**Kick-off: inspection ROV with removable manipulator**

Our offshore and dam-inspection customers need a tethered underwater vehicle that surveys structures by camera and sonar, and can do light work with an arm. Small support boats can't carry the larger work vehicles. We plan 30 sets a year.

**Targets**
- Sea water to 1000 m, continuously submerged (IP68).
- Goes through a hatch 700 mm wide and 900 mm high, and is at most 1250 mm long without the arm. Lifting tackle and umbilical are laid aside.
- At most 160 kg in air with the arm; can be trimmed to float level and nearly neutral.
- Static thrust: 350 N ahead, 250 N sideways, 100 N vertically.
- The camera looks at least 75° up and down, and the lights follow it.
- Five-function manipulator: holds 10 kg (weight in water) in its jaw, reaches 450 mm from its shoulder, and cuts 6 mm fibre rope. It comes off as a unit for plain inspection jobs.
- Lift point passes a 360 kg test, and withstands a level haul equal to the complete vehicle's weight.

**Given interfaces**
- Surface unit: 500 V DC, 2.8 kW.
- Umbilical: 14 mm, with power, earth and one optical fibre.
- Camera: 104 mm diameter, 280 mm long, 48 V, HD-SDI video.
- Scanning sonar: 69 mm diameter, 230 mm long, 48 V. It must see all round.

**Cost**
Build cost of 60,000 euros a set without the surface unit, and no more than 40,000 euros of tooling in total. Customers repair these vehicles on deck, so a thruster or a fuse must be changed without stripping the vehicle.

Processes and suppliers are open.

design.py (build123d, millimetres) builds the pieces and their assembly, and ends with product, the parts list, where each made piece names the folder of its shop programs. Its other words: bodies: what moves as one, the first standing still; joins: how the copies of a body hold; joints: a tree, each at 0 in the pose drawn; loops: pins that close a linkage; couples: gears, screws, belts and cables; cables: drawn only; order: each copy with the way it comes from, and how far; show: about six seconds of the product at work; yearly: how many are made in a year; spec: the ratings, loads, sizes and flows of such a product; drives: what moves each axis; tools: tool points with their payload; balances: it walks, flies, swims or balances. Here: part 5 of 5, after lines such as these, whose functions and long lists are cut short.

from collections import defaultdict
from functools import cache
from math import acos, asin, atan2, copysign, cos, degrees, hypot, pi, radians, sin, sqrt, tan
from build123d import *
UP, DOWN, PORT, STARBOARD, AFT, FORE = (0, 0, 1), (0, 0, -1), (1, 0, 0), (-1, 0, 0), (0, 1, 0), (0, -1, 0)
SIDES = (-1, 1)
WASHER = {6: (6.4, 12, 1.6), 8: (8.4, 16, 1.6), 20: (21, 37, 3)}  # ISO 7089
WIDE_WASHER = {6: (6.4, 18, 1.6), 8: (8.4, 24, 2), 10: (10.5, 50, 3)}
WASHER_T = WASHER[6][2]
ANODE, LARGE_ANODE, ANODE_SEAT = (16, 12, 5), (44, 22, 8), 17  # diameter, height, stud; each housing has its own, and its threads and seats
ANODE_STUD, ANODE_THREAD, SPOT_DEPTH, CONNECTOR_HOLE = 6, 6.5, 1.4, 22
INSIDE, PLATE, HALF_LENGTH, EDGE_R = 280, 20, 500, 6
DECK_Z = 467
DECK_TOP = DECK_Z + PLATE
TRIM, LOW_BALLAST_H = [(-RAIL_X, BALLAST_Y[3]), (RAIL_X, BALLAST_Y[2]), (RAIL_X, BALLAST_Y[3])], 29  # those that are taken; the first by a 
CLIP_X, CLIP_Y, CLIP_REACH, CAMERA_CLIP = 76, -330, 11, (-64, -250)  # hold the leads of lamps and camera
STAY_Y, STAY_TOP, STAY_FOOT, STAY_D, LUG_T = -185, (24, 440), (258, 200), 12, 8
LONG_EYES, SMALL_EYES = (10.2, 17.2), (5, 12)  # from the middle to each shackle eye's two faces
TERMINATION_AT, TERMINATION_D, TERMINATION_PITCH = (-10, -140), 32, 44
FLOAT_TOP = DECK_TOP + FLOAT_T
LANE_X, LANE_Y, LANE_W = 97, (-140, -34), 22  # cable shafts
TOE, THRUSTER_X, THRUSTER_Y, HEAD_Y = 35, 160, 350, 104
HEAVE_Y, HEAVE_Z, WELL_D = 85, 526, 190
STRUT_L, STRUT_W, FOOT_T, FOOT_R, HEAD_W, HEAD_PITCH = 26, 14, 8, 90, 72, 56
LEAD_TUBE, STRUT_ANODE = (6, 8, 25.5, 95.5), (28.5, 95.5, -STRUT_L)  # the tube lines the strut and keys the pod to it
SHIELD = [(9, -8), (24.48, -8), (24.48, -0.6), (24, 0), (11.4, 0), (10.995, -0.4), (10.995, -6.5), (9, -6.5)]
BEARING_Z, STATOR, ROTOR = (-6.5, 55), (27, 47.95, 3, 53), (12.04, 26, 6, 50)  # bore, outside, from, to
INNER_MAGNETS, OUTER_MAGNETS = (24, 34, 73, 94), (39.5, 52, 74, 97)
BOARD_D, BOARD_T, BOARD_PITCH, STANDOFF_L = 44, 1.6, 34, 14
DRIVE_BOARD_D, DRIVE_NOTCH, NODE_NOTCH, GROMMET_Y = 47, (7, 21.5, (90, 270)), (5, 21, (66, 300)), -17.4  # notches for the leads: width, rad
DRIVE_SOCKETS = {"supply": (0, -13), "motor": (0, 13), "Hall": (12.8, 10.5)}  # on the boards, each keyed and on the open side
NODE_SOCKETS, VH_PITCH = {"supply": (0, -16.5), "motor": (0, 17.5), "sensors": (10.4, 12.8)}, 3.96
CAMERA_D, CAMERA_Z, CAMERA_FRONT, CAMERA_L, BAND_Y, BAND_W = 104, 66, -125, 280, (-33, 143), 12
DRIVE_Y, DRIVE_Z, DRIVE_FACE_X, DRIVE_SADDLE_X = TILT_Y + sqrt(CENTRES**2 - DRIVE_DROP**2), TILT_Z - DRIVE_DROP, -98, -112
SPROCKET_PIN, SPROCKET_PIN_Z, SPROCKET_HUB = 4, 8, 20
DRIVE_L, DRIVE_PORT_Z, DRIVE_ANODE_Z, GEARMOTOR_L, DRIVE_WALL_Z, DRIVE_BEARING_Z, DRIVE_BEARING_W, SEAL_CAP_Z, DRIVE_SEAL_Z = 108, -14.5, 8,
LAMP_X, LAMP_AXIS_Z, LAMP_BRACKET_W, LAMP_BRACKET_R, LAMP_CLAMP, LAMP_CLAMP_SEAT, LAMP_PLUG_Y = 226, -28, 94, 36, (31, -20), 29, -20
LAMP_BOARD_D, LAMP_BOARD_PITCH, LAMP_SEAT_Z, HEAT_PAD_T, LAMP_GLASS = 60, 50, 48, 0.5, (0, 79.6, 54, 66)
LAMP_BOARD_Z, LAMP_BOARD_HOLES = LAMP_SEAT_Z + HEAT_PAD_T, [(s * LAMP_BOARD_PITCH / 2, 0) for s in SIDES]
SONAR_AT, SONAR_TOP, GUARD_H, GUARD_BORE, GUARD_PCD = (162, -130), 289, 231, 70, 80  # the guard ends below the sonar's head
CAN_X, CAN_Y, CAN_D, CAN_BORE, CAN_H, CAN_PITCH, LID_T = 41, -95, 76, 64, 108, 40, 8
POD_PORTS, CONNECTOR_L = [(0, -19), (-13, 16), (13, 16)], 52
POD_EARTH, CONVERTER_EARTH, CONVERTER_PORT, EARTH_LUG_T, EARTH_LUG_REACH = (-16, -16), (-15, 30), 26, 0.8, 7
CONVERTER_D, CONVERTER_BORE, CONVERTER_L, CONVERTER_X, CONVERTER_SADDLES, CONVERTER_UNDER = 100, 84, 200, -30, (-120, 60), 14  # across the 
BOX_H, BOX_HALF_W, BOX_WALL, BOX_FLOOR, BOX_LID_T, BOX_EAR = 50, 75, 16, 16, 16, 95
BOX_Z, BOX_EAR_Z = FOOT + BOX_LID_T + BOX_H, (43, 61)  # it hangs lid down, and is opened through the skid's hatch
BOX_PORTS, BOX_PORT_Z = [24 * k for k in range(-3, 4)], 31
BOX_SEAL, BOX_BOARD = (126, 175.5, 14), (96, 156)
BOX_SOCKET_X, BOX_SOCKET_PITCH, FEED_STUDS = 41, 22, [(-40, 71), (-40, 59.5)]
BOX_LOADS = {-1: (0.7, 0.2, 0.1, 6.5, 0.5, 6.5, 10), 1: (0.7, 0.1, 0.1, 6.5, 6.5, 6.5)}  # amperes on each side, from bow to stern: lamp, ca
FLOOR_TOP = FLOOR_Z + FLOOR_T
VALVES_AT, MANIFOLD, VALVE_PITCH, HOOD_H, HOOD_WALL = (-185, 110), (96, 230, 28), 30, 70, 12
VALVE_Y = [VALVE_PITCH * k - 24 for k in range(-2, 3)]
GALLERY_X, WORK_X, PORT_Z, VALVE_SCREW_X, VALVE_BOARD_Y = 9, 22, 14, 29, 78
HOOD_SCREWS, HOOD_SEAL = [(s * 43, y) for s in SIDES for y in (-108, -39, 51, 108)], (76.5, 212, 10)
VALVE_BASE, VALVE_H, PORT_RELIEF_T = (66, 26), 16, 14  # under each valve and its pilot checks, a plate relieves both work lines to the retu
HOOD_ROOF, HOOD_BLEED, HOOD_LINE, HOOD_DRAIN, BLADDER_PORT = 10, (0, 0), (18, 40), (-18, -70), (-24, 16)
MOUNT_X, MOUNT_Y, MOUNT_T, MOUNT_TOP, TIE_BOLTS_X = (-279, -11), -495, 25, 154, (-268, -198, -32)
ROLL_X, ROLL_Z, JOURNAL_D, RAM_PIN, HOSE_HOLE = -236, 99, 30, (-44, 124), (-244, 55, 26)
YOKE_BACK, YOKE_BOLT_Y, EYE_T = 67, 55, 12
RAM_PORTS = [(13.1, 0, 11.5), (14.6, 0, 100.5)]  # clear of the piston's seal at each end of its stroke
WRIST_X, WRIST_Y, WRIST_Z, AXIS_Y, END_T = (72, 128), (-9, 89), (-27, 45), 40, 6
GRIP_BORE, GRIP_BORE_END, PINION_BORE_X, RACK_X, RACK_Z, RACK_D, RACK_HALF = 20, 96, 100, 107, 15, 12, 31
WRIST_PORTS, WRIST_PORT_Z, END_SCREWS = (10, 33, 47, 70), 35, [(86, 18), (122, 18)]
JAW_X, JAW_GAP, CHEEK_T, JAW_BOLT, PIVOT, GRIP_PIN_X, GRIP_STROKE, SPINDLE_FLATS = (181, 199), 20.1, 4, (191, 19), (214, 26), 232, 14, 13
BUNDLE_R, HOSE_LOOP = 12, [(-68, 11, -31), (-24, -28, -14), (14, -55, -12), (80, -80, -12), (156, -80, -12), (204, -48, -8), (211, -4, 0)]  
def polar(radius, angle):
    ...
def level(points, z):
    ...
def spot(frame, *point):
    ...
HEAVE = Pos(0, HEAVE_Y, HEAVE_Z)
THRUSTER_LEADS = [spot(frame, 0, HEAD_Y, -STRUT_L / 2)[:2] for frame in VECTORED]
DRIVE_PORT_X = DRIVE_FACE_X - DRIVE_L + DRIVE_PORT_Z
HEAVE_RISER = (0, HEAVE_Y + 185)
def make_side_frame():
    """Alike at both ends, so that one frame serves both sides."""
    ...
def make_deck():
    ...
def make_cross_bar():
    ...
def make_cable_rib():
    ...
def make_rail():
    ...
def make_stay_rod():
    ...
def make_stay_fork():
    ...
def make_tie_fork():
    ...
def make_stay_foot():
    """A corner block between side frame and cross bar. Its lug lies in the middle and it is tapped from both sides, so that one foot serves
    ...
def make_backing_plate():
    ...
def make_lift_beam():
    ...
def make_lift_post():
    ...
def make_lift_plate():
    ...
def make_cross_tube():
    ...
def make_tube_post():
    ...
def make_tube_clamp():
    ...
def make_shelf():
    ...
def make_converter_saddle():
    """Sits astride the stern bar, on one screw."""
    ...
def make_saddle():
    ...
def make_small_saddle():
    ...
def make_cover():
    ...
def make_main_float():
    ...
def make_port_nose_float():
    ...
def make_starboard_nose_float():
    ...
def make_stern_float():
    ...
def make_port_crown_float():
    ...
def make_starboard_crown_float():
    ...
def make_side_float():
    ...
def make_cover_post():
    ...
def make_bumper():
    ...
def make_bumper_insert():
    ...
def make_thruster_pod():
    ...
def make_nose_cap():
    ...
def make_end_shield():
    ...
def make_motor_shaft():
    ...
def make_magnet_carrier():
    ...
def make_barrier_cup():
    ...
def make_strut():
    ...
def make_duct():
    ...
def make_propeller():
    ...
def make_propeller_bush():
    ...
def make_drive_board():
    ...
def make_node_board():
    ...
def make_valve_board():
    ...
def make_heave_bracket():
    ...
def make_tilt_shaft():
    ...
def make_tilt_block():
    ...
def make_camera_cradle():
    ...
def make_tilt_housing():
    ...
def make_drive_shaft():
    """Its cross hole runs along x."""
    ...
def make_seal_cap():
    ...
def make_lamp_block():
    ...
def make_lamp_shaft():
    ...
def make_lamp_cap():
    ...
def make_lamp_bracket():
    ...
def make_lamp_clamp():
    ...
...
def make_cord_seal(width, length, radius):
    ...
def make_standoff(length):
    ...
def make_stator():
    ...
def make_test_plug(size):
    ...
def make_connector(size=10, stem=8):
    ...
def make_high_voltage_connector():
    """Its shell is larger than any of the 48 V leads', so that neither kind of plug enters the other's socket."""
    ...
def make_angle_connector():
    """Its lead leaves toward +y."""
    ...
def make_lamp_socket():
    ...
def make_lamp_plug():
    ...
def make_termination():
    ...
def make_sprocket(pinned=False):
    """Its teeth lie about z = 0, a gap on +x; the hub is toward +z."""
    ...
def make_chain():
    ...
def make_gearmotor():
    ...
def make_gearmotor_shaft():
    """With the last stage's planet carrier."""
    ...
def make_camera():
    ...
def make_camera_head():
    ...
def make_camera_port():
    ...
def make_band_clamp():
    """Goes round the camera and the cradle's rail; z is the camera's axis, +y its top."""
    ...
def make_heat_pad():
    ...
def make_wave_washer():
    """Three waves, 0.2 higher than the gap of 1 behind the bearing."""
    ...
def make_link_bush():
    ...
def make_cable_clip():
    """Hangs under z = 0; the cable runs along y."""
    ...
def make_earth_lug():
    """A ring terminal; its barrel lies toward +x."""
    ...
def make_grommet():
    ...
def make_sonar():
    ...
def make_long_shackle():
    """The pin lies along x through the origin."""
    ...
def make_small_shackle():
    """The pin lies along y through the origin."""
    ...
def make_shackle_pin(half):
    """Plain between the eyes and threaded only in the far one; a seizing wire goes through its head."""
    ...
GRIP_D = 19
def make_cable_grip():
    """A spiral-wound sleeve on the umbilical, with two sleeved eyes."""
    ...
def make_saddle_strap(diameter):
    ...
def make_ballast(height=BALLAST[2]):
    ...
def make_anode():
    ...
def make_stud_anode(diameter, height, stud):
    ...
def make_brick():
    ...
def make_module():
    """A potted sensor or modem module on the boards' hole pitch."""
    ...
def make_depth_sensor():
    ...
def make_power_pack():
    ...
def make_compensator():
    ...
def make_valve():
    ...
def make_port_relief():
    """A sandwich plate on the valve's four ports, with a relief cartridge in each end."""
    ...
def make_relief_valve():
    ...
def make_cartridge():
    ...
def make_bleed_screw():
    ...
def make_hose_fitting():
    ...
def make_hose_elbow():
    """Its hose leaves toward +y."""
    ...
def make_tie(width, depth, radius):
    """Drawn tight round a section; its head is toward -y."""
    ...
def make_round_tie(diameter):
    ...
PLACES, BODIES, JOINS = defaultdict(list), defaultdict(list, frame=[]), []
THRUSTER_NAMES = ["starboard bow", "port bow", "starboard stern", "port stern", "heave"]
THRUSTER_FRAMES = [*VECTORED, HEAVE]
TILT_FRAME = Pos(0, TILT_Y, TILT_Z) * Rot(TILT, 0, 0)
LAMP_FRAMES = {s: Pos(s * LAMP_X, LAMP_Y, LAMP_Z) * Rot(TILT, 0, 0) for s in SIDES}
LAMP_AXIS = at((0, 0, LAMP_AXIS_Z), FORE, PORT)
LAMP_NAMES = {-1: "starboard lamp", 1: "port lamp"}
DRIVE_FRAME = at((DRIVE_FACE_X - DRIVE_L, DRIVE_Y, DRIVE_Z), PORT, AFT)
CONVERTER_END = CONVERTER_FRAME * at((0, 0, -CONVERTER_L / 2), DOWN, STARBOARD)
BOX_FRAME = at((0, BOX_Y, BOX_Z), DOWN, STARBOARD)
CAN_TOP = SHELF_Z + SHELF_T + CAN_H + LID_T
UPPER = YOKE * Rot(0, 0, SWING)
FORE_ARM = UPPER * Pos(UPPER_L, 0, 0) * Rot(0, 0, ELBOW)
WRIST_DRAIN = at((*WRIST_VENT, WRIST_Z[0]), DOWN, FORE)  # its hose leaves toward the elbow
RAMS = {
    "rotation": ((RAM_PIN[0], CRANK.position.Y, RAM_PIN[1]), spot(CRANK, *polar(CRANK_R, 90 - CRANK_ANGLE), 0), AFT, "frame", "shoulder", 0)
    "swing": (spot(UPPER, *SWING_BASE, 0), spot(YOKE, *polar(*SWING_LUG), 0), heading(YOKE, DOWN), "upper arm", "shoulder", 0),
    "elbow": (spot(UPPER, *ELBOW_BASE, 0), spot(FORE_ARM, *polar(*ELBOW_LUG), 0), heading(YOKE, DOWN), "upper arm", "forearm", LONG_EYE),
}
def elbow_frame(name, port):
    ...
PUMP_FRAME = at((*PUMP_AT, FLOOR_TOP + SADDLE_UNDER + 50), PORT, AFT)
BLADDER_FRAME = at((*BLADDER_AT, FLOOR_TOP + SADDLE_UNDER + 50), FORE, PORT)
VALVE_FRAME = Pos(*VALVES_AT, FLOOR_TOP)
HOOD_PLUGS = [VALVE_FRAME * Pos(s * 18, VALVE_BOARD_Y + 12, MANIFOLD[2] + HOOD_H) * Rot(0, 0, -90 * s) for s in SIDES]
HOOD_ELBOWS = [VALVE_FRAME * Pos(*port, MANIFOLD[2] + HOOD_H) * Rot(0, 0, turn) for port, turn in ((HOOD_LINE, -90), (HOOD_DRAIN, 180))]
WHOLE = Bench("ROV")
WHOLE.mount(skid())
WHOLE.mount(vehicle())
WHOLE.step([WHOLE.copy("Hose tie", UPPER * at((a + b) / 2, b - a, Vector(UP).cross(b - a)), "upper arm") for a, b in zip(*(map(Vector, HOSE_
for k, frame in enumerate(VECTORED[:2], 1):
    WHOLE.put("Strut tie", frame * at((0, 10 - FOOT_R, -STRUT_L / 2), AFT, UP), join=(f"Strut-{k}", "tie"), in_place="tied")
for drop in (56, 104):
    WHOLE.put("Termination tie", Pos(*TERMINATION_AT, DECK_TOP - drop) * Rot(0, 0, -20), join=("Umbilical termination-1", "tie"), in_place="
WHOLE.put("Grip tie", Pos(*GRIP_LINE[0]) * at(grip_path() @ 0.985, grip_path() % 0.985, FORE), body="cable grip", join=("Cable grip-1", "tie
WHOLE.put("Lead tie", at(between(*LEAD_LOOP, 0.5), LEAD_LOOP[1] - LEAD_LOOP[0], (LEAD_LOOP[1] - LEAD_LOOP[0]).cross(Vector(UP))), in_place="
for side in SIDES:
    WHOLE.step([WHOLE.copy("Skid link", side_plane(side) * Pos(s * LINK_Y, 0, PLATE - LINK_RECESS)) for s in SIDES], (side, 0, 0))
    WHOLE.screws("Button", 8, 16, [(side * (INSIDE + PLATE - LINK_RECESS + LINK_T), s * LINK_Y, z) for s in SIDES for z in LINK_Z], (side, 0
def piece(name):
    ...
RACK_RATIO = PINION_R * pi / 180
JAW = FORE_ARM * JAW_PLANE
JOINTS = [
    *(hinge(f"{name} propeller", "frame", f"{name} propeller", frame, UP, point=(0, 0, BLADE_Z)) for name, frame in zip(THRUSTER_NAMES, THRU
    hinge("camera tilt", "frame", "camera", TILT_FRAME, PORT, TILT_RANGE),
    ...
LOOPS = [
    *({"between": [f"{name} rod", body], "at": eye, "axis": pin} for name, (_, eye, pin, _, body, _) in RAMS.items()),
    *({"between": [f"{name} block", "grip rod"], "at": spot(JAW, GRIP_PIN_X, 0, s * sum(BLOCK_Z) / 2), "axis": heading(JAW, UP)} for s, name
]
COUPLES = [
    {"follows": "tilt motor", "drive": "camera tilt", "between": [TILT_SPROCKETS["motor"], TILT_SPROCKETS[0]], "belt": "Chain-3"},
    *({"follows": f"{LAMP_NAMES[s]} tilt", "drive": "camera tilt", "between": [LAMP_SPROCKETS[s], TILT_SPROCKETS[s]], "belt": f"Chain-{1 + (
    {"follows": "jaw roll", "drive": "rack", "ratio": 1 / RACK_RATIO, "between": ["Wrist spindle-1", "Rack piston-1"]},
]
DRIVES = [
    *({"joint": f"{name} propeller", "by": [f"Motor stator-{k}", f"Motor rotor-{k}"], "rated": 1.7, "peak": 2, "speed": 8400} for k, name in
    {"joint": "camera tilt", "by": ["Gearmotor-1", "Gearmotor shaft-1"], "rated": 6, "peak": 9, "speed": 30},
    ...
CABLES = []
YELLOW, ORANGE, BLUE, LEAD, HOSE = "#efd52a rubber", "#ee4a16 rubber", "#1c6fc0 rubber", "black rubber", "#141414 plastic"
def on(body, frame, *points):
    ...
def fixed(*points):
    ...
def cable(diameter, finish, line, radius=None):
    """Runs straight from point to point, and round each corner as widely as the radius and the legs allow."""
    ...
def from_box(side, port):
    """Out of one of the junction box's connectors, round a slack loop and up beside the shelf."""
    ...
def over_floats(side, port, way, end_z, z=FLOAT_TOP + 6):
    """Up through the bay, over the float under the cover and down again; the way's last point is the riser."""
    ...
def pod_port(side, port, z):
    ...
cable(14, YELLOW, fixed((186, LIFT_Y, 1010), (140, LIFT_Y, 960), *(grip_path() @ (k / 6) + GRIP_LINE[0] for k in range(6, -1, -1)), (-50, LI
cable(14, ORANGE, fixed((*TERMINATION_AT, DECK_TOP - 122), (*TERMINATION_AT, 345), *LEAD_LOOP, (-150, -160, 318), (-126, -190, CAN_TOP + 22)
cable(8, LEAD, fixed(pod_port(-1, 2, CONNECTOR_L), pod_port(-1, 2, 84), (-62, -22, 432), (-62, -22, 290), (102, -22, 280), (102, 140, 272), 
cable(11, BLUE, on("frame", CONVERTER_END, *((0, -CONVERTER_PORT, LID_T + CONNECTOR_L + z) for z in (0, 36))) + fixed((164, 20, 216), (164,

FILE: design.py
for side, finish in zip(SIDES, (YELLOW, BLUE)):
    bow, stern, plug = THRUSTER_LEADS[side > 0], THRUSTER_LEADS[2 + (side > 0)], DECK_Z + CONNECTOR_L
    cable(6, finish, over_floats(side, 3, [(side * LANE_X, -200), bow], plug))
    cable(6, finish, over_floats(side, 5, [(side * LANE_X, LANE_Y[1]), (side * 116, 10), (side * 116, 335), stern], plug))
    cable(6, finish, from_box(side, 2) + fixed((side * LANE_X, -146, 380), (side * 92, -112, 440), (*pod_port(side, 1 + (side > 0), 0)[:2], 440), pod_port(side, 1 + (side > 0), CONNECTOR_L)))
    cable(6, LEAD, from_box(side, 0) + fixed((side * LANE_X, -204, 400), (side * 82, -215, 448), (side * CLIP_X, CLIP_Y + 30, DECK_Z - 4), (side * CLIP_X, CLIP_Y - 30, DECK_Z - 4), (side * 72, -410, 458), (side * 205, -432, 452), (side * LAMP_X, -425, 512))
          + on(LAMP_NAMES[side], LAMP_FRAMES[side], (0, LAMP_PLUG_Y + 6, 88), (0, LAMP_PLUG_Y + 6, 59.5)))
cable(6, YELLOW, over_floats(-1, 4, [(-114, -150), (-114, DRIVE_Y), (DRIVE_PORT_X, DRIVE_Y)], DRIVE_Z + 30 - SPOT_DEPTH + CONNECTOR_L, FLOAT_TOP + 50))
cable(6, LEAD, over_floats(1, 4, [(112, 0), (112, HEAVE_RISER[1]), HEAVE_RISER], 0, HEAVE_Z - STRUT_L / 2)[:-1] + on("frame", HEAVE, (0, HEAD_Y + CONNECTOR_L, -STRUT_L / 2)))
cable(6, BLUE, from_box(1, 1) + fixed((LANE_X, -170, 300), (*SONAR_AT, 400), (*SONAR_AT, DECK_TOP + 60 - CONNECTOR_L)))
cable(6, YELLOW, from_box(-1, 1) + fixed((-LANE_X, -168, 420), *((CAMERA_CLIP[0], y, DECK_Z - 4) for y in (-180, CAMERA_CLIP[1] - 25)), (-62, -374, 457), (-38, -354, 484))
      + on("camera", TILT_FRAME, (-30, 75, -10), (0, 177, -6), (0, CAMERA_FRONT + CAMERA_L + 22, CAMERA_Z - 28)))
cable(7, YELLOW, from_box(-1, 6)[:1] + fixed((-158, -50, BOX_Z - BOX_PORT_Z), (-158, -50, 144), (-158, 65, 144), (-258, 130, 159)) + on("frame", HOOD_PLUGS[0], (0, 55, 22), (0, 28, 22)))
cable(7, LEAD, on("frame", HOOD_PLUGS[1], (0, 28, 22), (0, 80, 22)) + fixed((-87, 240, 120)) + on("frame", PUMP_FRAME, (-30, 10, -235), (20, 0, -235), (20, 0, -190)))

# Wires inside the housings. Cores that carry 6.5 or 10 A have 1.5 mm2, the motors' phases 1 mm2
BOARD_Z, CORES, SHEATHED, COAX = SHIELD[0][1] - STANDOFF_L, ("red rubber", "black rubber", "white rubber", "blue rubber"), "grey rubber", "brown rubber"
HEAVY, THIN, PAIR = 2.2, 1.8, 1.4
SUPPLY = [(HEAVY, CORES[0], 1.15, -0.3, 1.5), (HEAVY, CORES[1], -1.15, -0.3, 0.5), (PAIR, SHEATHED, 0, 1.6, -1)]  # plus, minus and the RS-485 pair: size, colour, place in the bundle, place on a VH socket


def to_socket(notch, socket, pin=0, rise=26):
    """Through a notch of the board behind a nose cap, round a loop and into a socket on its open side."""
    x, y = socket[0] + pin * VH_PITCH, -socket[1]
    crown = Vector(notch) + (Vector(x, y) - Vector(notch)).normalized() * 17
    return [(*notch, BOARD_Z - rise), (crown.X, crown.Y, BOARD_Z - rise), (x, y, BOARD_Z - BOARD_T)]


def from_motor(x, y, start, notch):
    return [(x, GROMMET_Y + y, start), (x, GROMMET_Y + y, SHIELD[0][1] - 3), (*notch, BOARD_Z + 2)]


for frame in THRUSTER_FRAMES:
    for size, core, x, z, pin in SUPPLY:
        notch = (x, DRIVE_NOTCH[1] - z)
        cable(size, core, on("frame", frame, (x, HEAD_Y - 8, z - STRUT_L / 2), (*notch, z - STRUT_L / 2), *to_socket(notch, DRIVE_SOCKETS["supply"], pin)))
    for core, (x, y), socket, pin in zip((*CORES[:3], SHEATHED), ((-1, -1), (-1, 1), (1, 1), (1, -1)), ("motor", "motor", "motor", "Hall"), (-1, 0, 1, 0)):
        notch = (x, y - DRIVE_NOTCH[1] + 0.5)
        cable(THIN, core, on("frame", frame, *from_motor(x, y, STATOR[2], notch), *to_socket(notch, DRIVE_SOCKETS[socket], pin)))
MOTOR_NOTCH, SUPPLY_NOTCH = (polar(NODE_NOTCH[1], -angle) for angle in NODE_NOTCH[2])
cable(THIN, SHEATHED, on("frame", DRIVE_FRAME, *level([(0, 22 - SPOT_DEPTH), (-2, 5), (12, 5), SUPPLY_NOTCH], DRIVE_PORT_Z), *to_socket(SUPPLY_NOTCH, NODE_SOCKETS["supply"])))
for s, socket in zip(SIDES, ("motor", "sensors")):
    notch = (MOTOR_NOTCH[0] + s, MOTOR_NOTCH[1])
    cable(THIN, SHEATHED, on("frame", DRIVE_FRAME, *from_motor(s, 1.2, 0, notch), *to_socket(notch, NODE_SOCKETS[socket])))
for side in SIDES:
    for x, core in zip((3, 1, -1, -3), CORES):
        cable(1.2, core, on(LAMP_NAMES[side], LAMP_FRAMES[side] * LAMP_AXIS, (0.7 * x, 15.5, -LAMP_PLUG_Y), (x, 0, -LAMP_PLUG_Y), (x, 0, LAMP_BOARD_Z)))
    for port, amps in enumerate(BOX_LOADS[side]):
        for size, core, y, z, pin in SUPPLY if amps > 1 else [(2.2, SHEATHED, 0, 0, 0)]:
            mouth, socket = BOX_PORTS[port] + side * y, (-side * BOX_SOCKET_X, BOX_SOCKET_PITCH * (port - 3) + side * pin * VH_PITCH)
            cable(size, core, on("frame", BOX_FRAME, *level([(-side * (BOX_HALF_W - 8), mouth), (-side * (BOX_HALF_W - 19), mouth), socket], BOX_PORT_Z + z), (*socket, BOX_FLOOR + 6 + BOARD_T)))
    for brick in SIDES:
        cable(4.4 if side < 0 else 3, SHEATHED, on("frame", CONVERTER_END, (brick * 2.2, side * CONVERTER_PORT, -4), (brick * 2.2, side * CONVERTER_PORT, -28), *[(side * 2.5, side * 24, -42), (side * 2.5, brick * 12, -42)][side == brick :], (side * 2.5, brick * 12, -14 - BRICK_Z + BRICK[2] / 2)))
    for size, core, x, y, pin in SUPPLY[: 2 + (side < 0)]:  # into the valve board, and on to the power pack
        socket = side * 18 + (pin if side < 0 else 1 - pin) * VH_PITCH
        cable(size, core, on("frame", VALVE_FRAME * Pos(0, VALVE_BOARD_Y, MANIFOLD[2]), (side * (18 - x), 12 + y, HOOD_H - 8), (side * (18 - x), 12 + y, 38), (socket, 16.5, 24), (socket, 16.5, 6 + BOARD_T)))
cable(THIN, COAX, on("frame", BOX_FRAME, *level([(BOX_HALF_W - 8, BOX_PORTS[1]), (51, BOX_PORTS[1]), (51, BOX_PORTS[2]), (BOX_HALF_W - 8, BOX_PORTS[2])], BOX_PORT_Z + 2.5)))  # the video, from the camera's lead to the pod's
for s, stud, core in zip((1, -1), FEED_STUDS, CORES):  # the feed, 6 mm2, to its two studs
    cable(3.6, core, on("frame", BOX_FRAME, *((x, BOX_PORTS[-1] + 2 * s, BOX_PORT_Z + 2) for x in (12 - BOX_HALF_W, -58)), (*stud, BOX_PORT_Z + 7), (*stud, BOX_FLOOR + 6 + BOARD_T)))
EARTH, UNDER_LID = "green and yellow rubber", -LID_T - 14
LIDS = {side: Pos(side * CAN_X, CAN_Y, CAN_TOP) for side in SIDES}


def round_the_board(port, lane, drop):
    """From a connector in a pod's lid, outward past the node board's edge and down."""
    return [(*POD_PORTS[port], -8), (*POD_PORTS[port], UNDER_LID - 4), (*lane, UNDER_LID - 11), (*lane, UNDER_LID - drop)]


for side, port, lane, socket, drop in ((-1, 1, (-13, 24), "supply", 36), (1, 2, (13, 24), "supply", 36), (1, 0, (0, -26), "sensors", 27)):  # 48 V and RS-485 to both node boards; the depth sensor
    x, y = NODE_SOCKETS[socket]
    cable(THIN, SHEATHED, on("frame", LIDS[side], *round_the_board(port, lane, drop), (x, -y, UNDER_LID - drop), (x, -y, UNDER_LID - STANDOFF_L - BOARD_T)))
for size, finish, lane, drop in ((THIN, COAX, (-18, 21), 42), (PAIR, SHEATHED, (-20, 18), 47)):  # video and RS-485 into the multiplexer
    cable(size, finish, on("frame", LIDS[-1], *round_the_board(1, lane, drop), (-6, 13, UNDER_LID - drop)))
for side in SIDES:  # from each node board to the module under it
    x, y = NODE_SOCKETS["sensors"]
    cable(2.4, SHEATHED, on("frame", LIDS[side], *((x, -y, UNDER_LID - k * STANDOFF_L - BOARD_T) for k in (1, 2))))
# 500 V only passes through the starboard pod, where the fibre leaves it; that pod and the converter are earthed
cable(3, ORANGE, on("frame", LIDS[-1], (*POD_PORTS[0], -8), (*POD_PORTS[0], UNDER_LID - 7), (*POD_PORTS[2], UNDER_LID - 7), (*POD_PORTS[2], -8)))
cable(1, YELLOW, on("frame", LIDS[-1], (0, -22, -8), (0, -22, UNDER_LID - 3), (0, -28, UNDER_LID - 12), (0, -28, UNDER_LID - 42), (0, -13, UNDER_LID - 42)))
for frame, (x, y), screw, face in ((LIDS[-1], POD_PORTS[0], POD_EARTH, UNDER_LID), (CONVERTER_END, (0, CONVERTER_PORT + 2), CONVERTER_EARTH, -14)):
    cable(2, EARTH, on("frame", frame, (x - 2.8, y, face + 14), (x - 2.8, y, face - 9), (screw[0] + EARTH_LUG_REACH, screw[1], face - 3)))
for k, y in enumerate(VALVE_Y):
    for s, core in zip(SIDES, CORES):
        plug, lane, front, over = 11 * (k - 2) + s, 3 * (k - 2) + 0.7 * s, VALVE_BOARD_Y - 17.5, HOOD_H - HOOD_ROOF - 3
        cable(1.2, core, on("frame", VALVE_FRAME * Pos(0, 0, MANIFOLD[2]), (plug, front, 6 + BOARD_T), (plug, front, 20), (lane, front, over), (lane, y + 14, over), (0.7 * s, y, over), (0.7 * s, y, PORT_RELIEF_T + VALVE_H)))

# Oil hoses
ADAPTORS = [(VALVES_AT[0] + s * GALLERY_X, VALVES_AT[1] + MANIFOLD[1] / 2 + 26, FLOOR_TOP + PORT_Z) for s in SIDES]
cable(8, HOSE, on("frame", PUMP_FRAME, (16, 0, 176), (16, 0, 240)) + fixed((240, 440, 60), (-262, 440, 53), (-262, 300, 53), (ADAPTORS[0][0], 290, 53), ADAPTORS[0]))
cable(8, HOSE, fixed(ADAPTORS[1], (ADAPTORS[1][0], 280, 53), (-100, 268, 50), (116, 268, 50), (116, -25, 70)) + on("frame", BLADDER_FRAME, (0, 0, 150), (0, 0, 110)))
cable(8, HOSE, on("frame", BLADDER_FRAME, (0, 0, -110), (0, 0, -135)) + on("frame", PUMP_FRAME, (-66, 0, 236), (-16, 0, 226), (-16, 0, 176)))
cable(6, HOSE, on("frame", HOOD_ELBOWS[0], (0, 12, 5), (0, 47, 5)) + fixed((-120, 215, 98), (-120, 262, 92)) + on("frame", BLADDER_FRAME, (*BLADDER_PORT, -137), (*BLADDER_PORT, -110)))


def from_valve(side, k):
    x, y, z = VALVES_AT[0] + side * (MANIFOLD[0] / 2 + 5), VALVES_AT[1] + VALVE_Y[k], 90 + 7 * k
    return fixed((x, y, FLOOR_TOP + PORT_Z + 12), (x, y, z), (x, -42, z), *([(-218, -42, z)] if side > 0 else []), (-230 + 12 * side, -150, z))


def into_ram(name, port):
    return on(f"{name} barrel", elbow_frame(name, RAM_PORTS[port]), (0, 33, 5), (0, 12, 5))


def in_bundle(k):
    """One of nine hoses, eight round the last, through the mount and round the upper arm."""
    across, up = polar((BUNDLE_R - 3) * (k < 8), 360 * k / 8)
    line = fixed(*((HOSE_HOLE[0] + across, y, HOSE_HOLE[1] + up) for y in (-350, MOUNT_Y - 18)))
    centres = [Vector(p) for p in [(-105, 70, -40), *HOSE_LOOP, (211, 30, 0)]]
    for a, here, b in zip(centres, centres[1:], centres[2:]):
        line += on("upper arm", UPPER, here + Vector(UP).cross(b - a).normalized() * across + Vector(UP) * up)
    return line


for port, side in enumerate(SIDES):
    arch = fixed((-226, -372, 146 + 7 * port), (-118, -372, 146 + 7 * port), (-72, -425, 176 + 7 * port), (2 + 7 * port, -436, 180 + 7 * port), (2 + 7 * port, -445 - 8 * port, 138 + 8 * port))
    cable(6, HOSE, from_valve(side, 4) + arch + on("frame", Location(), *[(-70, -455, 156)] * port) + into_ram("rotation", port), 30)
for (side, k), place, name, port, way in [((-1, 0), 4, "swing", 0, []), ((1, 0), 6, "swing", 1, [(206, 26, -14), (155, 36, -12)]), ((-1, 1), 8, "elbow", 1, [(216, 44, -3)]), ((1, 1), 5, "elbow", 0, [(211, 42, -17), (128, 57, -15)])]:
    cable(6, HOSE, from_valve(side, k) + in_bundle(place) + on("upper arm", UPPER, *way) + into_ram(name, port), 100)
for place, ((side, k), y, z) in enumerate(zip([(-1, 2), (1, 2), (-1, 3), (1, 3)], WRIST_PORTS, (29, 35, 41, 35))):
    turn = 104 + 3 * place
    cable(6, HOSE, from_valve(side, k) + in_bundle(place) + on("upper arm", UPPER, (202 + 5 * place, 40, 15)) + on("forearm", FORE_ARM, (-20, turn, 17), (22, turn, z), (22, y, WRIST_PORT_Z), (WRIST_X[0] - 30, y, WRIST_PORT_Z)), 100)
cable(6, HOSE, on("frame", HOOD_ELBOWS[1], (0, 12, 5), (0, 100, 5)) + fixed((-230, -150, 128)) + in_bundle(7) + on("upper arm", UPPER, (222, 40, 13))
      + on("forearm", FORE_ARM, (-20, 119, 11), (30, 119, 11), (66, 112, -32)) + on("forearm", FORE_ARM * WRIST_DRAIN, (0, 42, 5), (0, 12, 5)), 100)  # the wrist's drain


def pose(turns, tilt, strokes, roll, grip, seconds):
    """A step of the show. strokes: those of the rotation, swing and elbow cylinders."""
    propellers = {f"{name} propeller": 360 * turns for name in THRUSTER_NAMES}
    rods = {f"{name} rod": stroke for name, stroke in zip(RAMS, strokes)}
    return {"move": {**propellers, "camera tilt": tilt, **rods, "rack": roll * RACK_RATIO, "grip": grip}, "seconds": seconds}


if __name__ == "__main__":
    assembly = Compound(children=[
        *[place * make_side_frame() for place in PLACES["Side frame"]],  # Side frame
        *[place * make_deck() for place in PLACES["Deck"]],  # Deck
        *[place * make_cross_bar() for place in PLACES["Cross bar"]],  # Cross bar
        *[place * make_cable_rib() for place in PLACES["Cable rib"]],  # Cable rib
        *[place * make_rail() for place in PLACES["Rail"]],  # Rail
        *[place * make_stay_rod() for place in PLACES["Stay rod"]],  # Stay rod
        *[place * make_stay_fork() for place in PLACES["Stay fork"]],  # Stay fork
        *[place * make_tie_fork() for place in PLACES["Tie fork"]],  # Tie fork
        *[place * make_stay_foot() for place in PLACES["Stay foot"]],  # Stay foot
        *[place * make_backing_plate() for place in PLACES["Backing plate"]],  # Backing plate
        *[place * make_lift_beam() for place in PLACES["Lift beam"]],  # Lift beam
        *[place * make_lift_post() for place in PLACES["Lift post"]],  # Lift post
        *[place * make_lift_plate() for place in PLACES["Lift plate"]],  # Lift plate
        *[place * make_cross_tube() for place in PLACES["Cross tube"]],  # Cross tube
        *[place * make_tube_post() for place in PLACES["Tube post"]],  # Tube post
        *[place * make_tube_clamp() for place in PLACES["Tube clamp"]],  # Tube clamp
        *[place * make_shelf() for place in PLACES["Shelf"]],  # Shelf
        *[place * make_saddle() for place in PLACES["Saddle"]],  # Saddle
        *[place * make_small_saddle() for place in PLACES["Small saddle"]],  # Small saddle
        *[place * make_converter_saddle() for place in PLACES["Converter saddle"]],  # Converter saddle
        *[place * make_main_float() for place in PLACES["Main float"]],  # Main float
        *[place * make_port_nose_float() for place in PLACES["Port nose float"]],  # Port nose float
        *[place * make_starboard_nose_float() for place in PLACES["Starboard nose float"]],  # Starboard nose float
        *[place * make_stern_float() for place in PLACES["Stern float"]],  # Stern float
        *[place * make_port_crown_float() for place in PLACES["Port crown float"]],  # Port crown float
        *[place * make_starboard_crown_float() for place in PLACES["Starboard crown float"]],  # Starboard crown float
        *[place * make_side_float() for place in PLACES["Side float"]],  # Side float
        *[place * make_skid_float() for place in PLACES["Skid float"]],  # Skid float
        *[place * make_cover() for place in PLACES["Cover"]],  # Cover
        *[place * make_cover_post() for place in PLACES["Cover post"]],  # Cover post
        *[place * make_bumper() for place in PLACES["Bumper"]],  # Bumper
        *[place * make_bumper_insert() for place in PLACES["Bumper insert"]],  # Bumper insert
        *[place * make_thruster_pod() for place in PLACES["Thruster pod"]],  # Thruster pod
        *[place * make_nose_cap() for place in PLACES["Nose cap"]],  # Nose cap
        *[place * make_end_shield() for place in PLACES["End shield"]],  # End shield
        *[place * make_motor_shaft() for place in PLACES["Motor shaft"]],  # Motor shaft
        *[place * make_magnet_carrier() for place in PLACES["Magnet carrier"]],  # Magnet carrier
        *[place * make_barrier_cup() for place in PLACES["Barrier cup"]],  # Barrier cup
        *[place * make_strut() for place in PLACES["Strut"]],  # Strut
        *[place * make_duct() for place in PLACES["Duct"]],  # Duct
        *[place * make_propeller() for place in PLACES["Propeller"]],  # Propeller
        *[place * make_propeller_bush() for place in PLACES["Propeller bush"]],  # Propeller bush
        *[place * make_heave_bracket() for place in PLACES["Heave bracket"]],  # Heave bracket
        *[place * make_drive_board() for place in PLACES["Drive board"]],  # Drive board
        *[place * make_node_board() for place in PLACES["Node board"]],  # Node board
        *[place * make_valve_board() for place in PLACES["Valve board"]],  # Valve board
        *[place * make_junction_board() for place in PLACES["Junction board"]],  # Junction board
        *[place * make_lamp_board() for place in PLACES["Lamp board"]],  # Lamp board
        *[place * make_tilt_shaft() for place in PLACES["Tilt shaft"]],  # Tilt shaft
        *[place * make_tilt_block() for place in PLACES["Tilt block"]],  # Tilt block
        *[place * make_camera_cradle() for place in PLACES["Camera cradle"]],  # Camera cradle
        *[place * make_tilt_housing() for place in PLACES["Tilt housing"]],  # Tilt housing
        *[place * make_drive_shaft() for place in PLACES["Drive shaft"]],  # Drive shaft
        *[place * make_seal_cap() for place in PLACES["Seal cap"]],  # Seal cap
        *[place * make_lamp_block() for place in PLACES["Lamp block"]],  # Lamp block
        *[place * make_lamp_shaft() for place in PLACES["Lamp shaft"]],  # Lamp shaft
        *[place * make_lamp_cap() for place in PLACES["Lamp cap"]],  # Lamp cap
        *[place * make_lamp_bracket() for place in PLACES["Lamp bracket"]],  # Lamp bracket
        *[place * make_lamp_clamp() for place in PLACES["Lamp clamp"]],  # Lamp clamp

        *[place * make_lamp_body() for place in PLACES["Lamp body"]],  # Lamp body
        *[place * make_lamp_bezel() for place in PLACES["Lamp bezel"]],  # Lamp bezel
        *[place * make_sonar_guard() for place in PLACES["Sonar guard"]],  # Sonar guard
        *[place * make_pod_can() for place in PLACES["Pod can"]],  # Pod can
        *[place * make_pod_lid() for place in PLACES["Pod lid"]],  # Pod lid
        *[place * make_converter_tube() for place in PLACES["Converter tube"]],  # Converter tube
        *[place * make_converter_lid() for place in PLACES["Converter lid"]],  # Converter lid
        *[place * make_converter_tray() for place in PLACES["Converter tray"]],  # Converter tray
        *[place * make_junction_box() for place in PLACES["Junction box"]],  # Junction box
        *[place * make_junction_lid() for place in PLACES["Junction lid"]],  # Junction lid
        *[place * make_skid_side() for place in PLACES["Skid side"]],  # Skid side
        *[place * make_skid_floor() for place in PLACES["Skid floor"]],  # Skid floor
        *[place * make_skid_link() for place in PLACES["Skid link"]],  # Skid link
        *[place * make_manifold() for place in PLACES["Manifold"]],  # Manifold
        *[place * make_valve_hood() for place in PLACES["Valve hood"]],  # Valve hood
        *[place * make_mount_base() for place in PLACES["Mount base"]],  # Mount base
        *[place * make_mount_cap() for place in PLACES["Mount cap"]],  # Mount cap
        *[place * make_mount_pin() for place in PLACES["Mount pin"]],  # Mount pin
        *[place * make_shoulder_shaft() for place in PLACES["Shoulder shaft"]],  # Shoulder shaft
        *[place * make_crank() for place in PLACES["Crank"]],  # Crank
        *[place * make_yoke() for place in PLACES["Yoke"]],  # Yoke
        *[place * make_arm_plate() for place in PLACES["Arm plate"]],  # Arm plate
        *[place * make_bonding_strap() for place in PLACES["Bonding strap"]],  # Bonding strap
        *[place * make_arm_pin() for place in PLACES["Arm pin"]],  # Arm pin
        *[place * make_ram_spacer() for place in PLACES["Ram spacer"]],  # Ram spacer
        *[place * make_stop_sleeve() for place in PLACES["Stop sleeve"]],  # Stop sleeve
        *[place * make_cylinder_barrel() for place in PLACES["Cylinder barrel"]],  # Cylinder barrel
        *[place * make_cylinder_gland() for place in PLACES["Cylinder gland"]],  # Cylinder gland
        *[place * make_piston_rod() for place in PLACES["Piston rod"]],  # Piston rod
        *[place * make_rod_eye() for place in PLACES["Rod eye"]],  # Rod eye
        *[place * make_long_rod_eye() for place in PLACES["Long rod eye"]],  # Long rod eye
        *[place * make_forearm() for place in PLACES["Forearm"]],  # Forearm
        *[place * make_wrist_block() for place in PLACES["Wrist block"]],  # Wrist block
        *[place * make_wrist_plate() for place in PLACES["Wrist plate"]],  # Wrist plate
        *[place * make_rack_piston() for place in PLACES["Rack piston"]],  # Rack piston
        *[place * make_rack_cap() for place in PLACES["Rack cap"]],  # Rack cap
        *[place * make_wrist_spindle() for place in PLACES["Wrist spindle"]],  # Wrist spindle
        *[place * make_wrist_cone() for place in PLACES["Wrist cone"]],  # Wrist cone
        *[place * make_grip_rod() for place in PLACES["Grip rod"]],  # Grip rod
        *[place * make_grip_pin() for place in PLACES["Grip pin"]],  # Grip pin
        *[place * make_slide_block() for place in PLACES["Slide block"]],  # Slide block
        *[place * make_jaw_block() for place in PLACES["Jaw block"]],  # Jaw block
        *[place * make_cheek() for place in PLACES["Cheek"]],  # Cheek
        *[place * make_jaw_spacer() for place in PLACES["Jaw spacer"]],  # Jaw spacer
        *[place * make_finger() for place in PLACES["Finger"]],  # Finger
        *[place * make_rope_blade() for place in PLACES["Rope blade"]],  # Rope blade
        *[place * make_stator() for place in PLACES["Motor stator"]],  # Motor stator
        *[place * make_ring(*ROTOR) for place in PLACES["Motor rotor"]],  # Motor rotor
        *[place * make_ring(*INNER_MAGNETS) for place in PLACES["Inner magnet ring"]],  # Inner magnet ring
        *[place * make_ring(*OUTER_MAGNETS) for place in PLACES["Outer magnet ring"]],  # Outer magnet ring
        *[place * make_ring(8, 12.5, 0, 7) for place in PLACES["Bearing inner ring"]],  # Bearing inner ring
        *[place * make_ring(13, 22, 0, 7) for place in PLACES["Bearing outer ring"]],  # Bearing outer ring
        *[place * make_ring(*LEAD_TUBE) for place in PLACES["Lead tube"]],  # Lead tube
        *[place * make_connector() for place in PLACES["Connector"]],  # Connector
        *[place * make_high_voltage_connector() for place in PLACES["High-voltage outlet"]],  # High-voltage outlet
        *[place * make_high_voltage_connector() for place in PLACES["High-voltage inlet"]],  # High-voltage inlet
        *[place * make_connector() for place in PLACES["Video connector"]],  # Video connector
        *[place * make_connector(12, 12) for place in PLACES["Power connector"]],  # Power connector
        *[place * make_angle_connector() for place in PLACES["Angle connector"]],  # Angle connector
        *[place * make_angle_connector() for place in PLACES["Video angle connector"]],  # Video angle connector
        *[place * make_angle_connector() for place in PLACES["Optical connector"]],  # Optical connector
        *[place * make_lamp_socket() for place in PLACES["Lamp socket"]],  # Lamp socket
        *[place * make_lamp_plug() for place in PLACES["Lamp plug"]],  # Lamp plug
        *[place * make_test_plug(12) for place in PLACES["Test plug M12"]],  # Test plug M12
        *[place * make_test_plug(10) for place in PLACES["Test plug M10"]],  # Test plug M10
        *[place * make_termination() for place in PLACES["Umbilical termination"]],  # Umbilical termination
        *[place * make_sprocket() for place in PLACES["Sprocket"]],  # Sprocket
        *[place * make_sprocket(pinned=True) for place in PLACES["Pinned sprocket"]],  # Pinned sprocket
        *[place * make_ring(2, SPROCKET_PIN, 0, SPROCKET_HUB) for place in PLACES["Spring pin"]],  # Spring pin
        *[place * make_chain() for place in PLACES["Chain"]],  # Chain
        *[place * make_gearmotor() for place in PLACES["Gearmotor"]],  # Gearmotor
        *[place * make_gearmotor_shaft() for place in PLACES["Gearmotor shaft"]],  # Gearmotor shaft
        *[place * make_ring(12, 22, 0, 5) for place in PLACES["Shaft seal"]],  # Shaft seal
        *[place * make_ring(15, 22, 0, DRIVE_BEARING_W) for place in PLACES["Thrust bearing inner ring"]],  # Thrust bearing inner ring
        *[place * make_ring(22.5, 35, 0, DRIVE_BEARING_W) for place in PLACES["Thrust bearing outer ring"]],  # Thrust bearing outer ring
        *[place * make_camera() for place in PLACES["Camera"]],  # Camera
        *[place * make_camera_head() for place in PLACES["Camera head"]],  # Camera head
        *[place * make_camera_port() for place in PLACES["Camera port"]],  # Camera port
        *[place * make_band_clamp() for place in PLACES["Band clamp"]],  # Band clamp
        *[place * make_ring(*LAMP_GLASS) for place in PLACES["Lamp glass"]],  # Lamp glass
        *[place * make_heat_pad() for place in PLACES["Heat pad"]],  # Heat pad
        *[place * make_wave_washer() for place in PLACES["Wave washer"]],  # Wave washer
        *[place * make_link_bush() for place in PLACES["Link bush"]],  # Link bush
        *[place * make_ring(8.03, 10, 0, EYE_T) for place in PLACES["Eye bush"]],  # Eye bush
        *[place * make_earth_lug() for place in PLACES["Earth lug"]],  # Earth lug
        *[place * make_washer(4.3, 8, EARTH_LUG_T) for place in PLACES["Toothed lock washer"]],  # Toothed lock washer
        *[place * make_cable_clip() for place in PLACES["Cable clip"]],  # Cable clip
        *[place * make_shoulder_screw() for place in PLACES["Shoulder screw"]],  # Shoulder screw
        *[place * make_ring(8.2, 20, 0, 0.95) for place in PLACES["Thrust washer"]],  # Thrust washer
        *[place * make_grommet() for place in PLACES["Grommet"]],  # Grommet
        *[place * make_sonar() for place in PLACES["Sonar"]],  # Sonar
        *[place * make_long_shackle() for place in PLACES["Long shackle"]],  # Long shackle
        *[place * make_small_shackle() for place in PLACES["Small shackle"]],  # Small shackle
        *[place * make_shackle_pin(LONG_EYES[1]) for place in PLACES["Long shackle pin"]],  # Long shackle pin
        *[place * make_shackle_pin(SMALL_EYES[1]) for place in PLACES["Small shackle pin"]],  # Small shackle pin
        *[place * make_cable_grip() for place in PLACES["Cable grip"]],  # Cable grip
        *[place * make_saddle_strap(CONVERTER_D) for place in PLACES["Saddle strap"]],  # Saddle strap
        *[place * make_saddle_strap(60) for place in PLACES["Small saddle strap"]],  # Small saddle strap
        *[place * make_ballast() for place in PLACES["Ballast"]],  # Ballast
        *[place * make_ballast(LOW_BALLAST_H) for place in PLACES["Low ballast"]],  # Low ballast
        *[place * make_anode() for place in PLACES["Anode"]],  # Anode
        *[place * make_stud_anode(*ANODE) for place in PLACES["Stud anode"]],  # Stud anode
        *[place * make_stud_anode(*LARGE_ANODE) for place in PLACES["Large stud anode"]],  # Large stud anode
        *[place * make_ram_spacer() for place in PLACES["Collar anode"]],  # Collar anode
        *[place * make_brick() for place in PLACES["DC converter"]],  # DC converter
        *[place * make_module() for place in PLACES["Compass module"]],  # Compass module
        *[place * make_module() for place in PLACES["Fibre multiplexer"]],  # Fibre multiplexer
        *[place * make_depth_sensor() for place in PLACES["Depth sensor"]],  # Depth sensor
        *[place * make_power_pack() for place in PLACES["Power pack"]],  # Power pack
        *[place * make_compensator() for place in PLACES["Compensator"]],  # Compensator
        *[place * make_valve() for place in PLACES["Solenoid valve"]],  # Solenoid valve
        *[place * make_port_relief() for place in PLACES["Port relief"]],  # Port relief
        *[place * make_relief_valve() for place in PLACES["Relief valve"]],  # Relief valve
        *[place * make_bleed_screw() for place in PLACES["Bleed screw"]],  # Bleed screw
        *[place * make_cartridge() for place in PLACES["Filter"]],  # Filter
        *[place * make_cartridge() for place in PLACES["Fill plug"]],  # Fill plug
        *[place * make_cartridge() for place in PLACES["Hose adaptor"]],  # Hose adaptor
        *[place * make_hose_fitting() for place in PLACES["Hose fitting"]],  # Hose fitting
        *[place * make_hose_elbow() for place in PLACES["Hose elbow"]],  # Hose elbow
        *[place * make_round_tie(2 * BUNDLE_R) for place in PLACES["Hose tie"]],  # Hose tie
        *[place * make_round_tie(14) for place in PLACES["Lead tie"]],  # Lead tie
        *[place * make_round_tie(STAY_D) for place in PLACES["Stay tie"]],  # Stay tie
        *[place * make_round_tie(GRIP_D) for place in PLACES["Grip tie"]],  # Grip tie
        *[place * make_round_tie(TERMINATION_D) for place in PLACES["Termination tie"]],  # Termination tie
        *[place * make_tie(STRUT_L, STRUT_W, 0) for place in PLACES["Strut tie"]],  # Strut tie
        *[place * make_ring(76, 80, 66, 67) for place in PLACES["Glass gasket"]],  # Glass gasket
        *[place * make_spindle_nut() for place in PLACES["Spindle nut"]],  # Spindle nut
        *[place * make_ring(6.4, 34, 0, 2) for place in PLACES["Cover washer"]],  # Cover washer
        *[place * make_washer(6.4, 25, WASHER_T) for place in PLACES["Elbow washer"]],  # Elbow washer
        *[place * make_cord_seal(*BOX_SEAL) for place in PLACES["Box seal"]],  # Box seal
        *[place * make_cord_seal(*HOOD_SEAL) for place in PLACES["Hood seal"]],  # Hood seal
        *[place * make_washer(*WIDE_WASHER[6]) for place in PLACES["Wide washer M6"]],  # Wide washer M6
        *[place * make_washer(*WIDE_WASHER[8]) for place in PLACES["Wide washer M8"]],  # Wide washer M8
        *[place * make_washer(*WIDE_WASHER[10]) for place in PLACES["Wide washer M10"]],  # Wide washer M10
        *[place * make_standoff(6) for place in PLACES["Standoff M3x6"]],  # Standoff M3x6
        *[place * make_standoff(14) for place in PLACES["Standoff M3x14"]],  # Standoff M3x14
        *[place * make_button_screw(3, 8) for place in PLACES["Button screw M3x8"]],  # Button screw M3x8
        *[place * make_button_screw(4, 8) for place in PLACES["Button screw M4x8"]],  # Button screw M4x8
        *[place * make_button_screw(4, 16) for place in PLACES["Button screw M4x16"]],  # Button screw M4x16
        *[place * make_button_screw(5, 6) for place in PLACES["Button screw M5x6"]],  # Button screw M5x6
        *[place * make_button_screw(5, 8) for place in PLACES["Button screw M5x8"]],  # Button screw M5x8
        *[place * make_button_screw(5, 12) for place in PLACES["Button screw M5x12"]],  # Button screw M5x12
        *[place * make_button_screw(5, 16) for place in PLACES["Button screw M5x16"]],  # Button screw M5x16
        *[place * make_button_screw(6, 12) for place in PLACES["Button screw M6x12"]],  # Button screw M6x12
        *[place * make_button_screw(6, 20) for place in PLACES["Button screw M6x20"]],  # Button screw M6x20
        *[place * make_button_screw(8, 16) for place in PLACES["Button screw M8x16"]],  # Button screw M8x16
        *[place * make_button_screw(8, 30) for place in PLACES["Button screw M8x30"]],  # Button screw M8x30
        *[place * make_cap_screw(3, 6) for place in PLACES["Cap screw M3x6"]],  # Cap screw M3x6
        *[place * make_cap_screw(3, 8) for place in PLACES["Cap screw M3x8"]],  # Cap screw M3x8
        *[place * make_cap_screw(3, 18) for place in PLACES["Cap screw M3x18"]],  # Cap screw M3x18
        *[place * make_cap_screw(3, 35) for place in PLACES["Cap screw M3x35"]],  # Cap screw M3x35
        *[place * make_cap_screw(4, 20) for place in PLACES["Cap screw M4x20"]],  # Cap screw M4x20
        *[place * make_cap_screw(4, 35) for place in PLACES["Cap screw M4x35"]],  # Cap screw M4x35
        *[place * make_cap_screw(4, 50) for place in PLACES["Cap screw M4x50"]],  # Cap screw M4x50
        *[place * make_cap_screw(4, 80) for place in PLACES["Cap screw M4x80"]],  # Cap screw M4x80
        *[place * make_cap_screw(5, 10) for place in PLACES["Cap screw M5x10"]],  # Cap screw M5x10
        *[place * make_cap_screw(5, 20) for place in PLACES["Cap screw M5x20"]],  # Cap screw M5x20
        *[place * make_cap_screw(5, 25) for place in PLACES["Cap screw M5x25"]],  # Cap screw M5x25
        *[place * make_cap_screw(5, 35) for place in PLACES["Cap screw M5x35"]],  # Cap screw M5x35
        *[place * make_cap_screw(5, 45) for place in PLACES["Cap screw M5x45"]],  # Cap screw M5x45
        *[place * make_cap_screw(5, 50) for place in PLACES["Cap screw M5x50"]],  # Cap screw M5x50
        *[place * make_cap_screw(5, 60) for place in PLACES["Cap screw M5x60"]],  # Cap screw M5x60
        *[place * make_cap_screw(5, 70) for place in PLACES["Cap screw M5x70"]],  # Cap screw M5x70
        *[place * make_cap_screw(6, 12) for place in PLACES["Cap screw M6x12"]],  # Cap screw M6x12
        *[place * make_cap_screw(6, 16) for place in PLACES["Cap screw M6x16"]],  # Cap screw M6x16
        *[place * make_cap_screw(6, 25) for place in PLACES["Cap screw M6x25"]],  # Cap screw M6x25
        *[place * make_cap_screw(6, 30) for place in PLACES["Cap screw M6x30"]],  # Cap screw M6x30
        *[place * make_cap_screw(6, 40) for place in PLACES["Cap screw M6x40"]],  # Cap screw M6x40
        *[place * make_cap_screw(6, 60) for place in PLACES["Cap screw M6x60"]],  # Cap screw M6x60
        *[place * make_cap_screw(6, 65) for place in PLACES["Cap screw M6x65"]],  # Cap screw M6x65
        *[place * make_cap_screw(6, 140) for place in PLACES["Cap screw M6x140"]],  # Cap screw M6x140
        *[place * make_cap_screw(8, 35) for place in PLACES["Cap screw M8x35"]],  # Cap screw M8x35
        *[place * make_cap_screw(8, 55) for place in PLACES["Cap screw M8x55"]],  # Cap screw M8x55
        *[place * make_cap_screw(8, 60) for place in PLACES["Cap screw M8x60"]],  # Cap screw M8x60
        *[place * make_dome_nut() for place in PLACES["Dome nut M6"]],  # Dome nut M6
        *[place * make_ring(0, 3, 0, 20) for place in PLACES["Dowel 3x20"]],  # Dowel 3x20
        *[place * make_ring(0, 3, 0, 32) for place in PLACES["Dowel 3x32"]],  # Dowel 3x32
        *[place * make_insert(4, 6) for place in PLACES["Insert M4x6"]],  # Insert M4x6
        *[place * make_insert(4, 8) for place in PLACES["Insert M4x8"]],  # Insert M4x8
        *[place * make_insert(5, 8) for place in PLACES["Insert M5x8"]],  # Insert M5x8
        *[place * make_lock_nut(4) for place in PLACES["Lock nut M4"]],  # Lock nut M4
        *[place * make_lock_nut(5) for place in PLACES["Lock nut M5"]],  # Lock nut M5
        *[place * make_lock_nut(6) for place in PLACES["Lock nut M6"]],  # Lock nut M6
        *[place * make_lock_nut(8) for place in PLACES["Lock nut M8"]],  # Lock nut M8
        *[place * make_lock_nut(10) for place in PLACES["Lock nut M10"]],  # Lock nut M10
        *[place * make_nut(6) for place in PLACES["Nut M6"]],  # Nut M6
        *[place * make_nut(10) for place in PLACES["Nut M10"]],  # Nut M10
        *[place * make_nut(20) for place in PLACES["Nut M20"]],  # Nut M20
        *[place * make_o_ring(7.6, 1.5) for place in PLACES["O-ring 7.6x1.5"]],  # O-ring 7.6x1.5
        *[place * make_o_ring(8.5, 1.5) for place in PLACES["O-ring 8.5x1.5"]],  # O-ring 8.5x1.5
        *[place * make_o_ring(9.5, 1.5) for place in PLACES["O-ring 9.5x1.5"]],  # O-ring 9.5x1.5
        *[place * make_o_ring(17, 1.5) for place in PLACES["O-ring 17x1.5"]],  # O-ring 17x1.5
        *[place * make_o_ring(19, 1.5) for place in PLACES["O-ring 19x1.5"]],  # O-ring 19x1.5
        *[place * make_o_ring(19.5, 1.5) for place in PLACES["O-ring 19.5x1.5"]],  # O-ring 19.5x1.5
        *[place * make_o_ring(21, 1.5) for place in PLACES["O-ring 21x1.5"]],  # O-ring 21x1.5
        *[place * make_o_ring(25.5, 1.5) for place in PLACES["O-ring 25.5x1.5"]],  # O-ring 25.5x1.5
        *[place * make_o_ring(35, 2) for place in PLACES["O-ring 35x2"]],  # O-ring 35x2
        *[place * make_o_ring(52, 1.5) for place in PLACES["O-ring 52x1.5"]],  # O-ring 52x1.5
        *[place * make_o_ring(53, 1.5) for place in PLACES["O-ring 53x1.5"]],  # O-ring 53x1.5
        *[place * make_o_ring(64, 2) for place in PLACES["O-ring 64x2"]],  # O-ring 64x2
        *[place * make_o_ring(74, 2) for place in PLACES["O-ring 74x2"]],  # O-ring 74x2
        *[place * make_o_ring(84, 2) for place in PLACES["O-ring 84x2"]],  # O-ring 84x2
        *[place * make_set_screw(5, 5) for place in PLACES["Set screw M5x5"]],  # Set screw M5x5
        *[place * make_set_screw(4, 5) for place in PLACES["Set screw M4x5"]],  # Set screw M4x5
        *[place * make_set_screw(5, 10) for place in PLACES["Set screw M5x10"]],  # Set screw M5x10
        *[place * make_set_screw(5, 30) for place in PLACES["Set screw M5x30"]],  # Set screw M5x30
        *[place * make_set_screw(6, 6) for place in PLACES["Set screw M6x6"]],  # Set screw M6x6
        *[place * make_set_screw(6, 10) for place in PLACES["Set screw M6x10"]],  # Set screw M6x10
        *[place * make_stud(6, 170) for place in PLACES["Stud M6x170"]],  # Stud M6x170
        *[place * make_stud(8, 110) for place in PLACES["Stud M8x110"]],  # Stud M8x110
        *[place * make_stud(10, 173) for place in PLACES["Stud M10x173"]],  # Stud M10x173
        *[place * make_stud(10, 193) for place in PLACES["Stud M10x193"]],  # Stud M10x193
        *[place * make_stud(10, 260) for place in PLACES["Stud M10x260"]],  # Stud M10x260
        *[place * make_washer(*WASHER[6]) for place in PLACES["Washer M6"]],  # Washer M6
        *[place * make_washer(*WASHER[8]) for place in PLACES["Washer M8"]],  # Washer M8
        *[place * make_washer(*WASHER[20]) for place in PLACES["Washer M20"]],  # Washer M20
    ])

product = {
    "name": "Inspection ROV with five-function arm skid",
    "yearly": 30,
    "pieces": {name: piece(name) for name in PLACES},
    "bodies": dict(BODIES),
    "joins": JOINS,
    "joints": JOINTS,
    "loops": LOOPS,
    "couples": COUPLES,
    "drives": DRIVES,
    "tools": [{"on": "Jaw block-1", "at": spot(JAW, 280, 0, 0), "payload_kg": 10}],
    "balances": True,
    "cables": CABLES,
    "order": WHOLE.steps,
    "show": [
        {**pose(2, -60, (0, 0, 0), 0, 0, 1.1), "light": True},
        pose(4, 35, (5, 31, 29), 0, 0, 1.4),
        pose(6, 35, (-15, 31, 29), 90, 0, 1.1),
        pose(8, 35, (5, 31, 29), 90, -GRIP_STROKE, 1),
        pose(10, 10, (5, -9, -24), -30, -GRIP_STROKE, 1.3),
        pose(12, 0, (0, 0, 0), 0, 0, 0.9),
    ],
    "spec": {
        "grams": 135000,  # vehicle 100 kg and skid 35 kg
        "size": [2 * (INSIDE + PLATE), None, None],
        "volts": 500, "watts": 2800, "ip": 68,
        "flows": [  # the oil that opens the jaw, and the oil that shuts it
            {"of": "oil", "bar": 80, "in": spot(FORE_ARM, WRIST_X[0] + 7, y, WRIST_PORT_Z), "out": spot(FORE_ARM, x, AXIS_Y, GRIP_BORE / 2 - 1), "bore": 1} for y, x in zip(WRIST_PORTS[1:3], (WRIST_X[0] + 4, GRIP_BORE_END - 0.5))
        ],
        "loads": [
            {"on": "Lift post-1", "newtons": 3530, "way": UP},  # the lift point's test load of 360 kg
            {"on": "Lift post-1", "newtons": 1324, "way": AFT},  # hauled in by its umbilical
            *({"in": copy, "bar": 100} for copy in ("Cylinder barrel-1", "Cylinder barrel-2", "Cylinder barrel-3", "Wrist block-1", "Manifold-1")),  # where the port reliefs open
        ],
    },
}
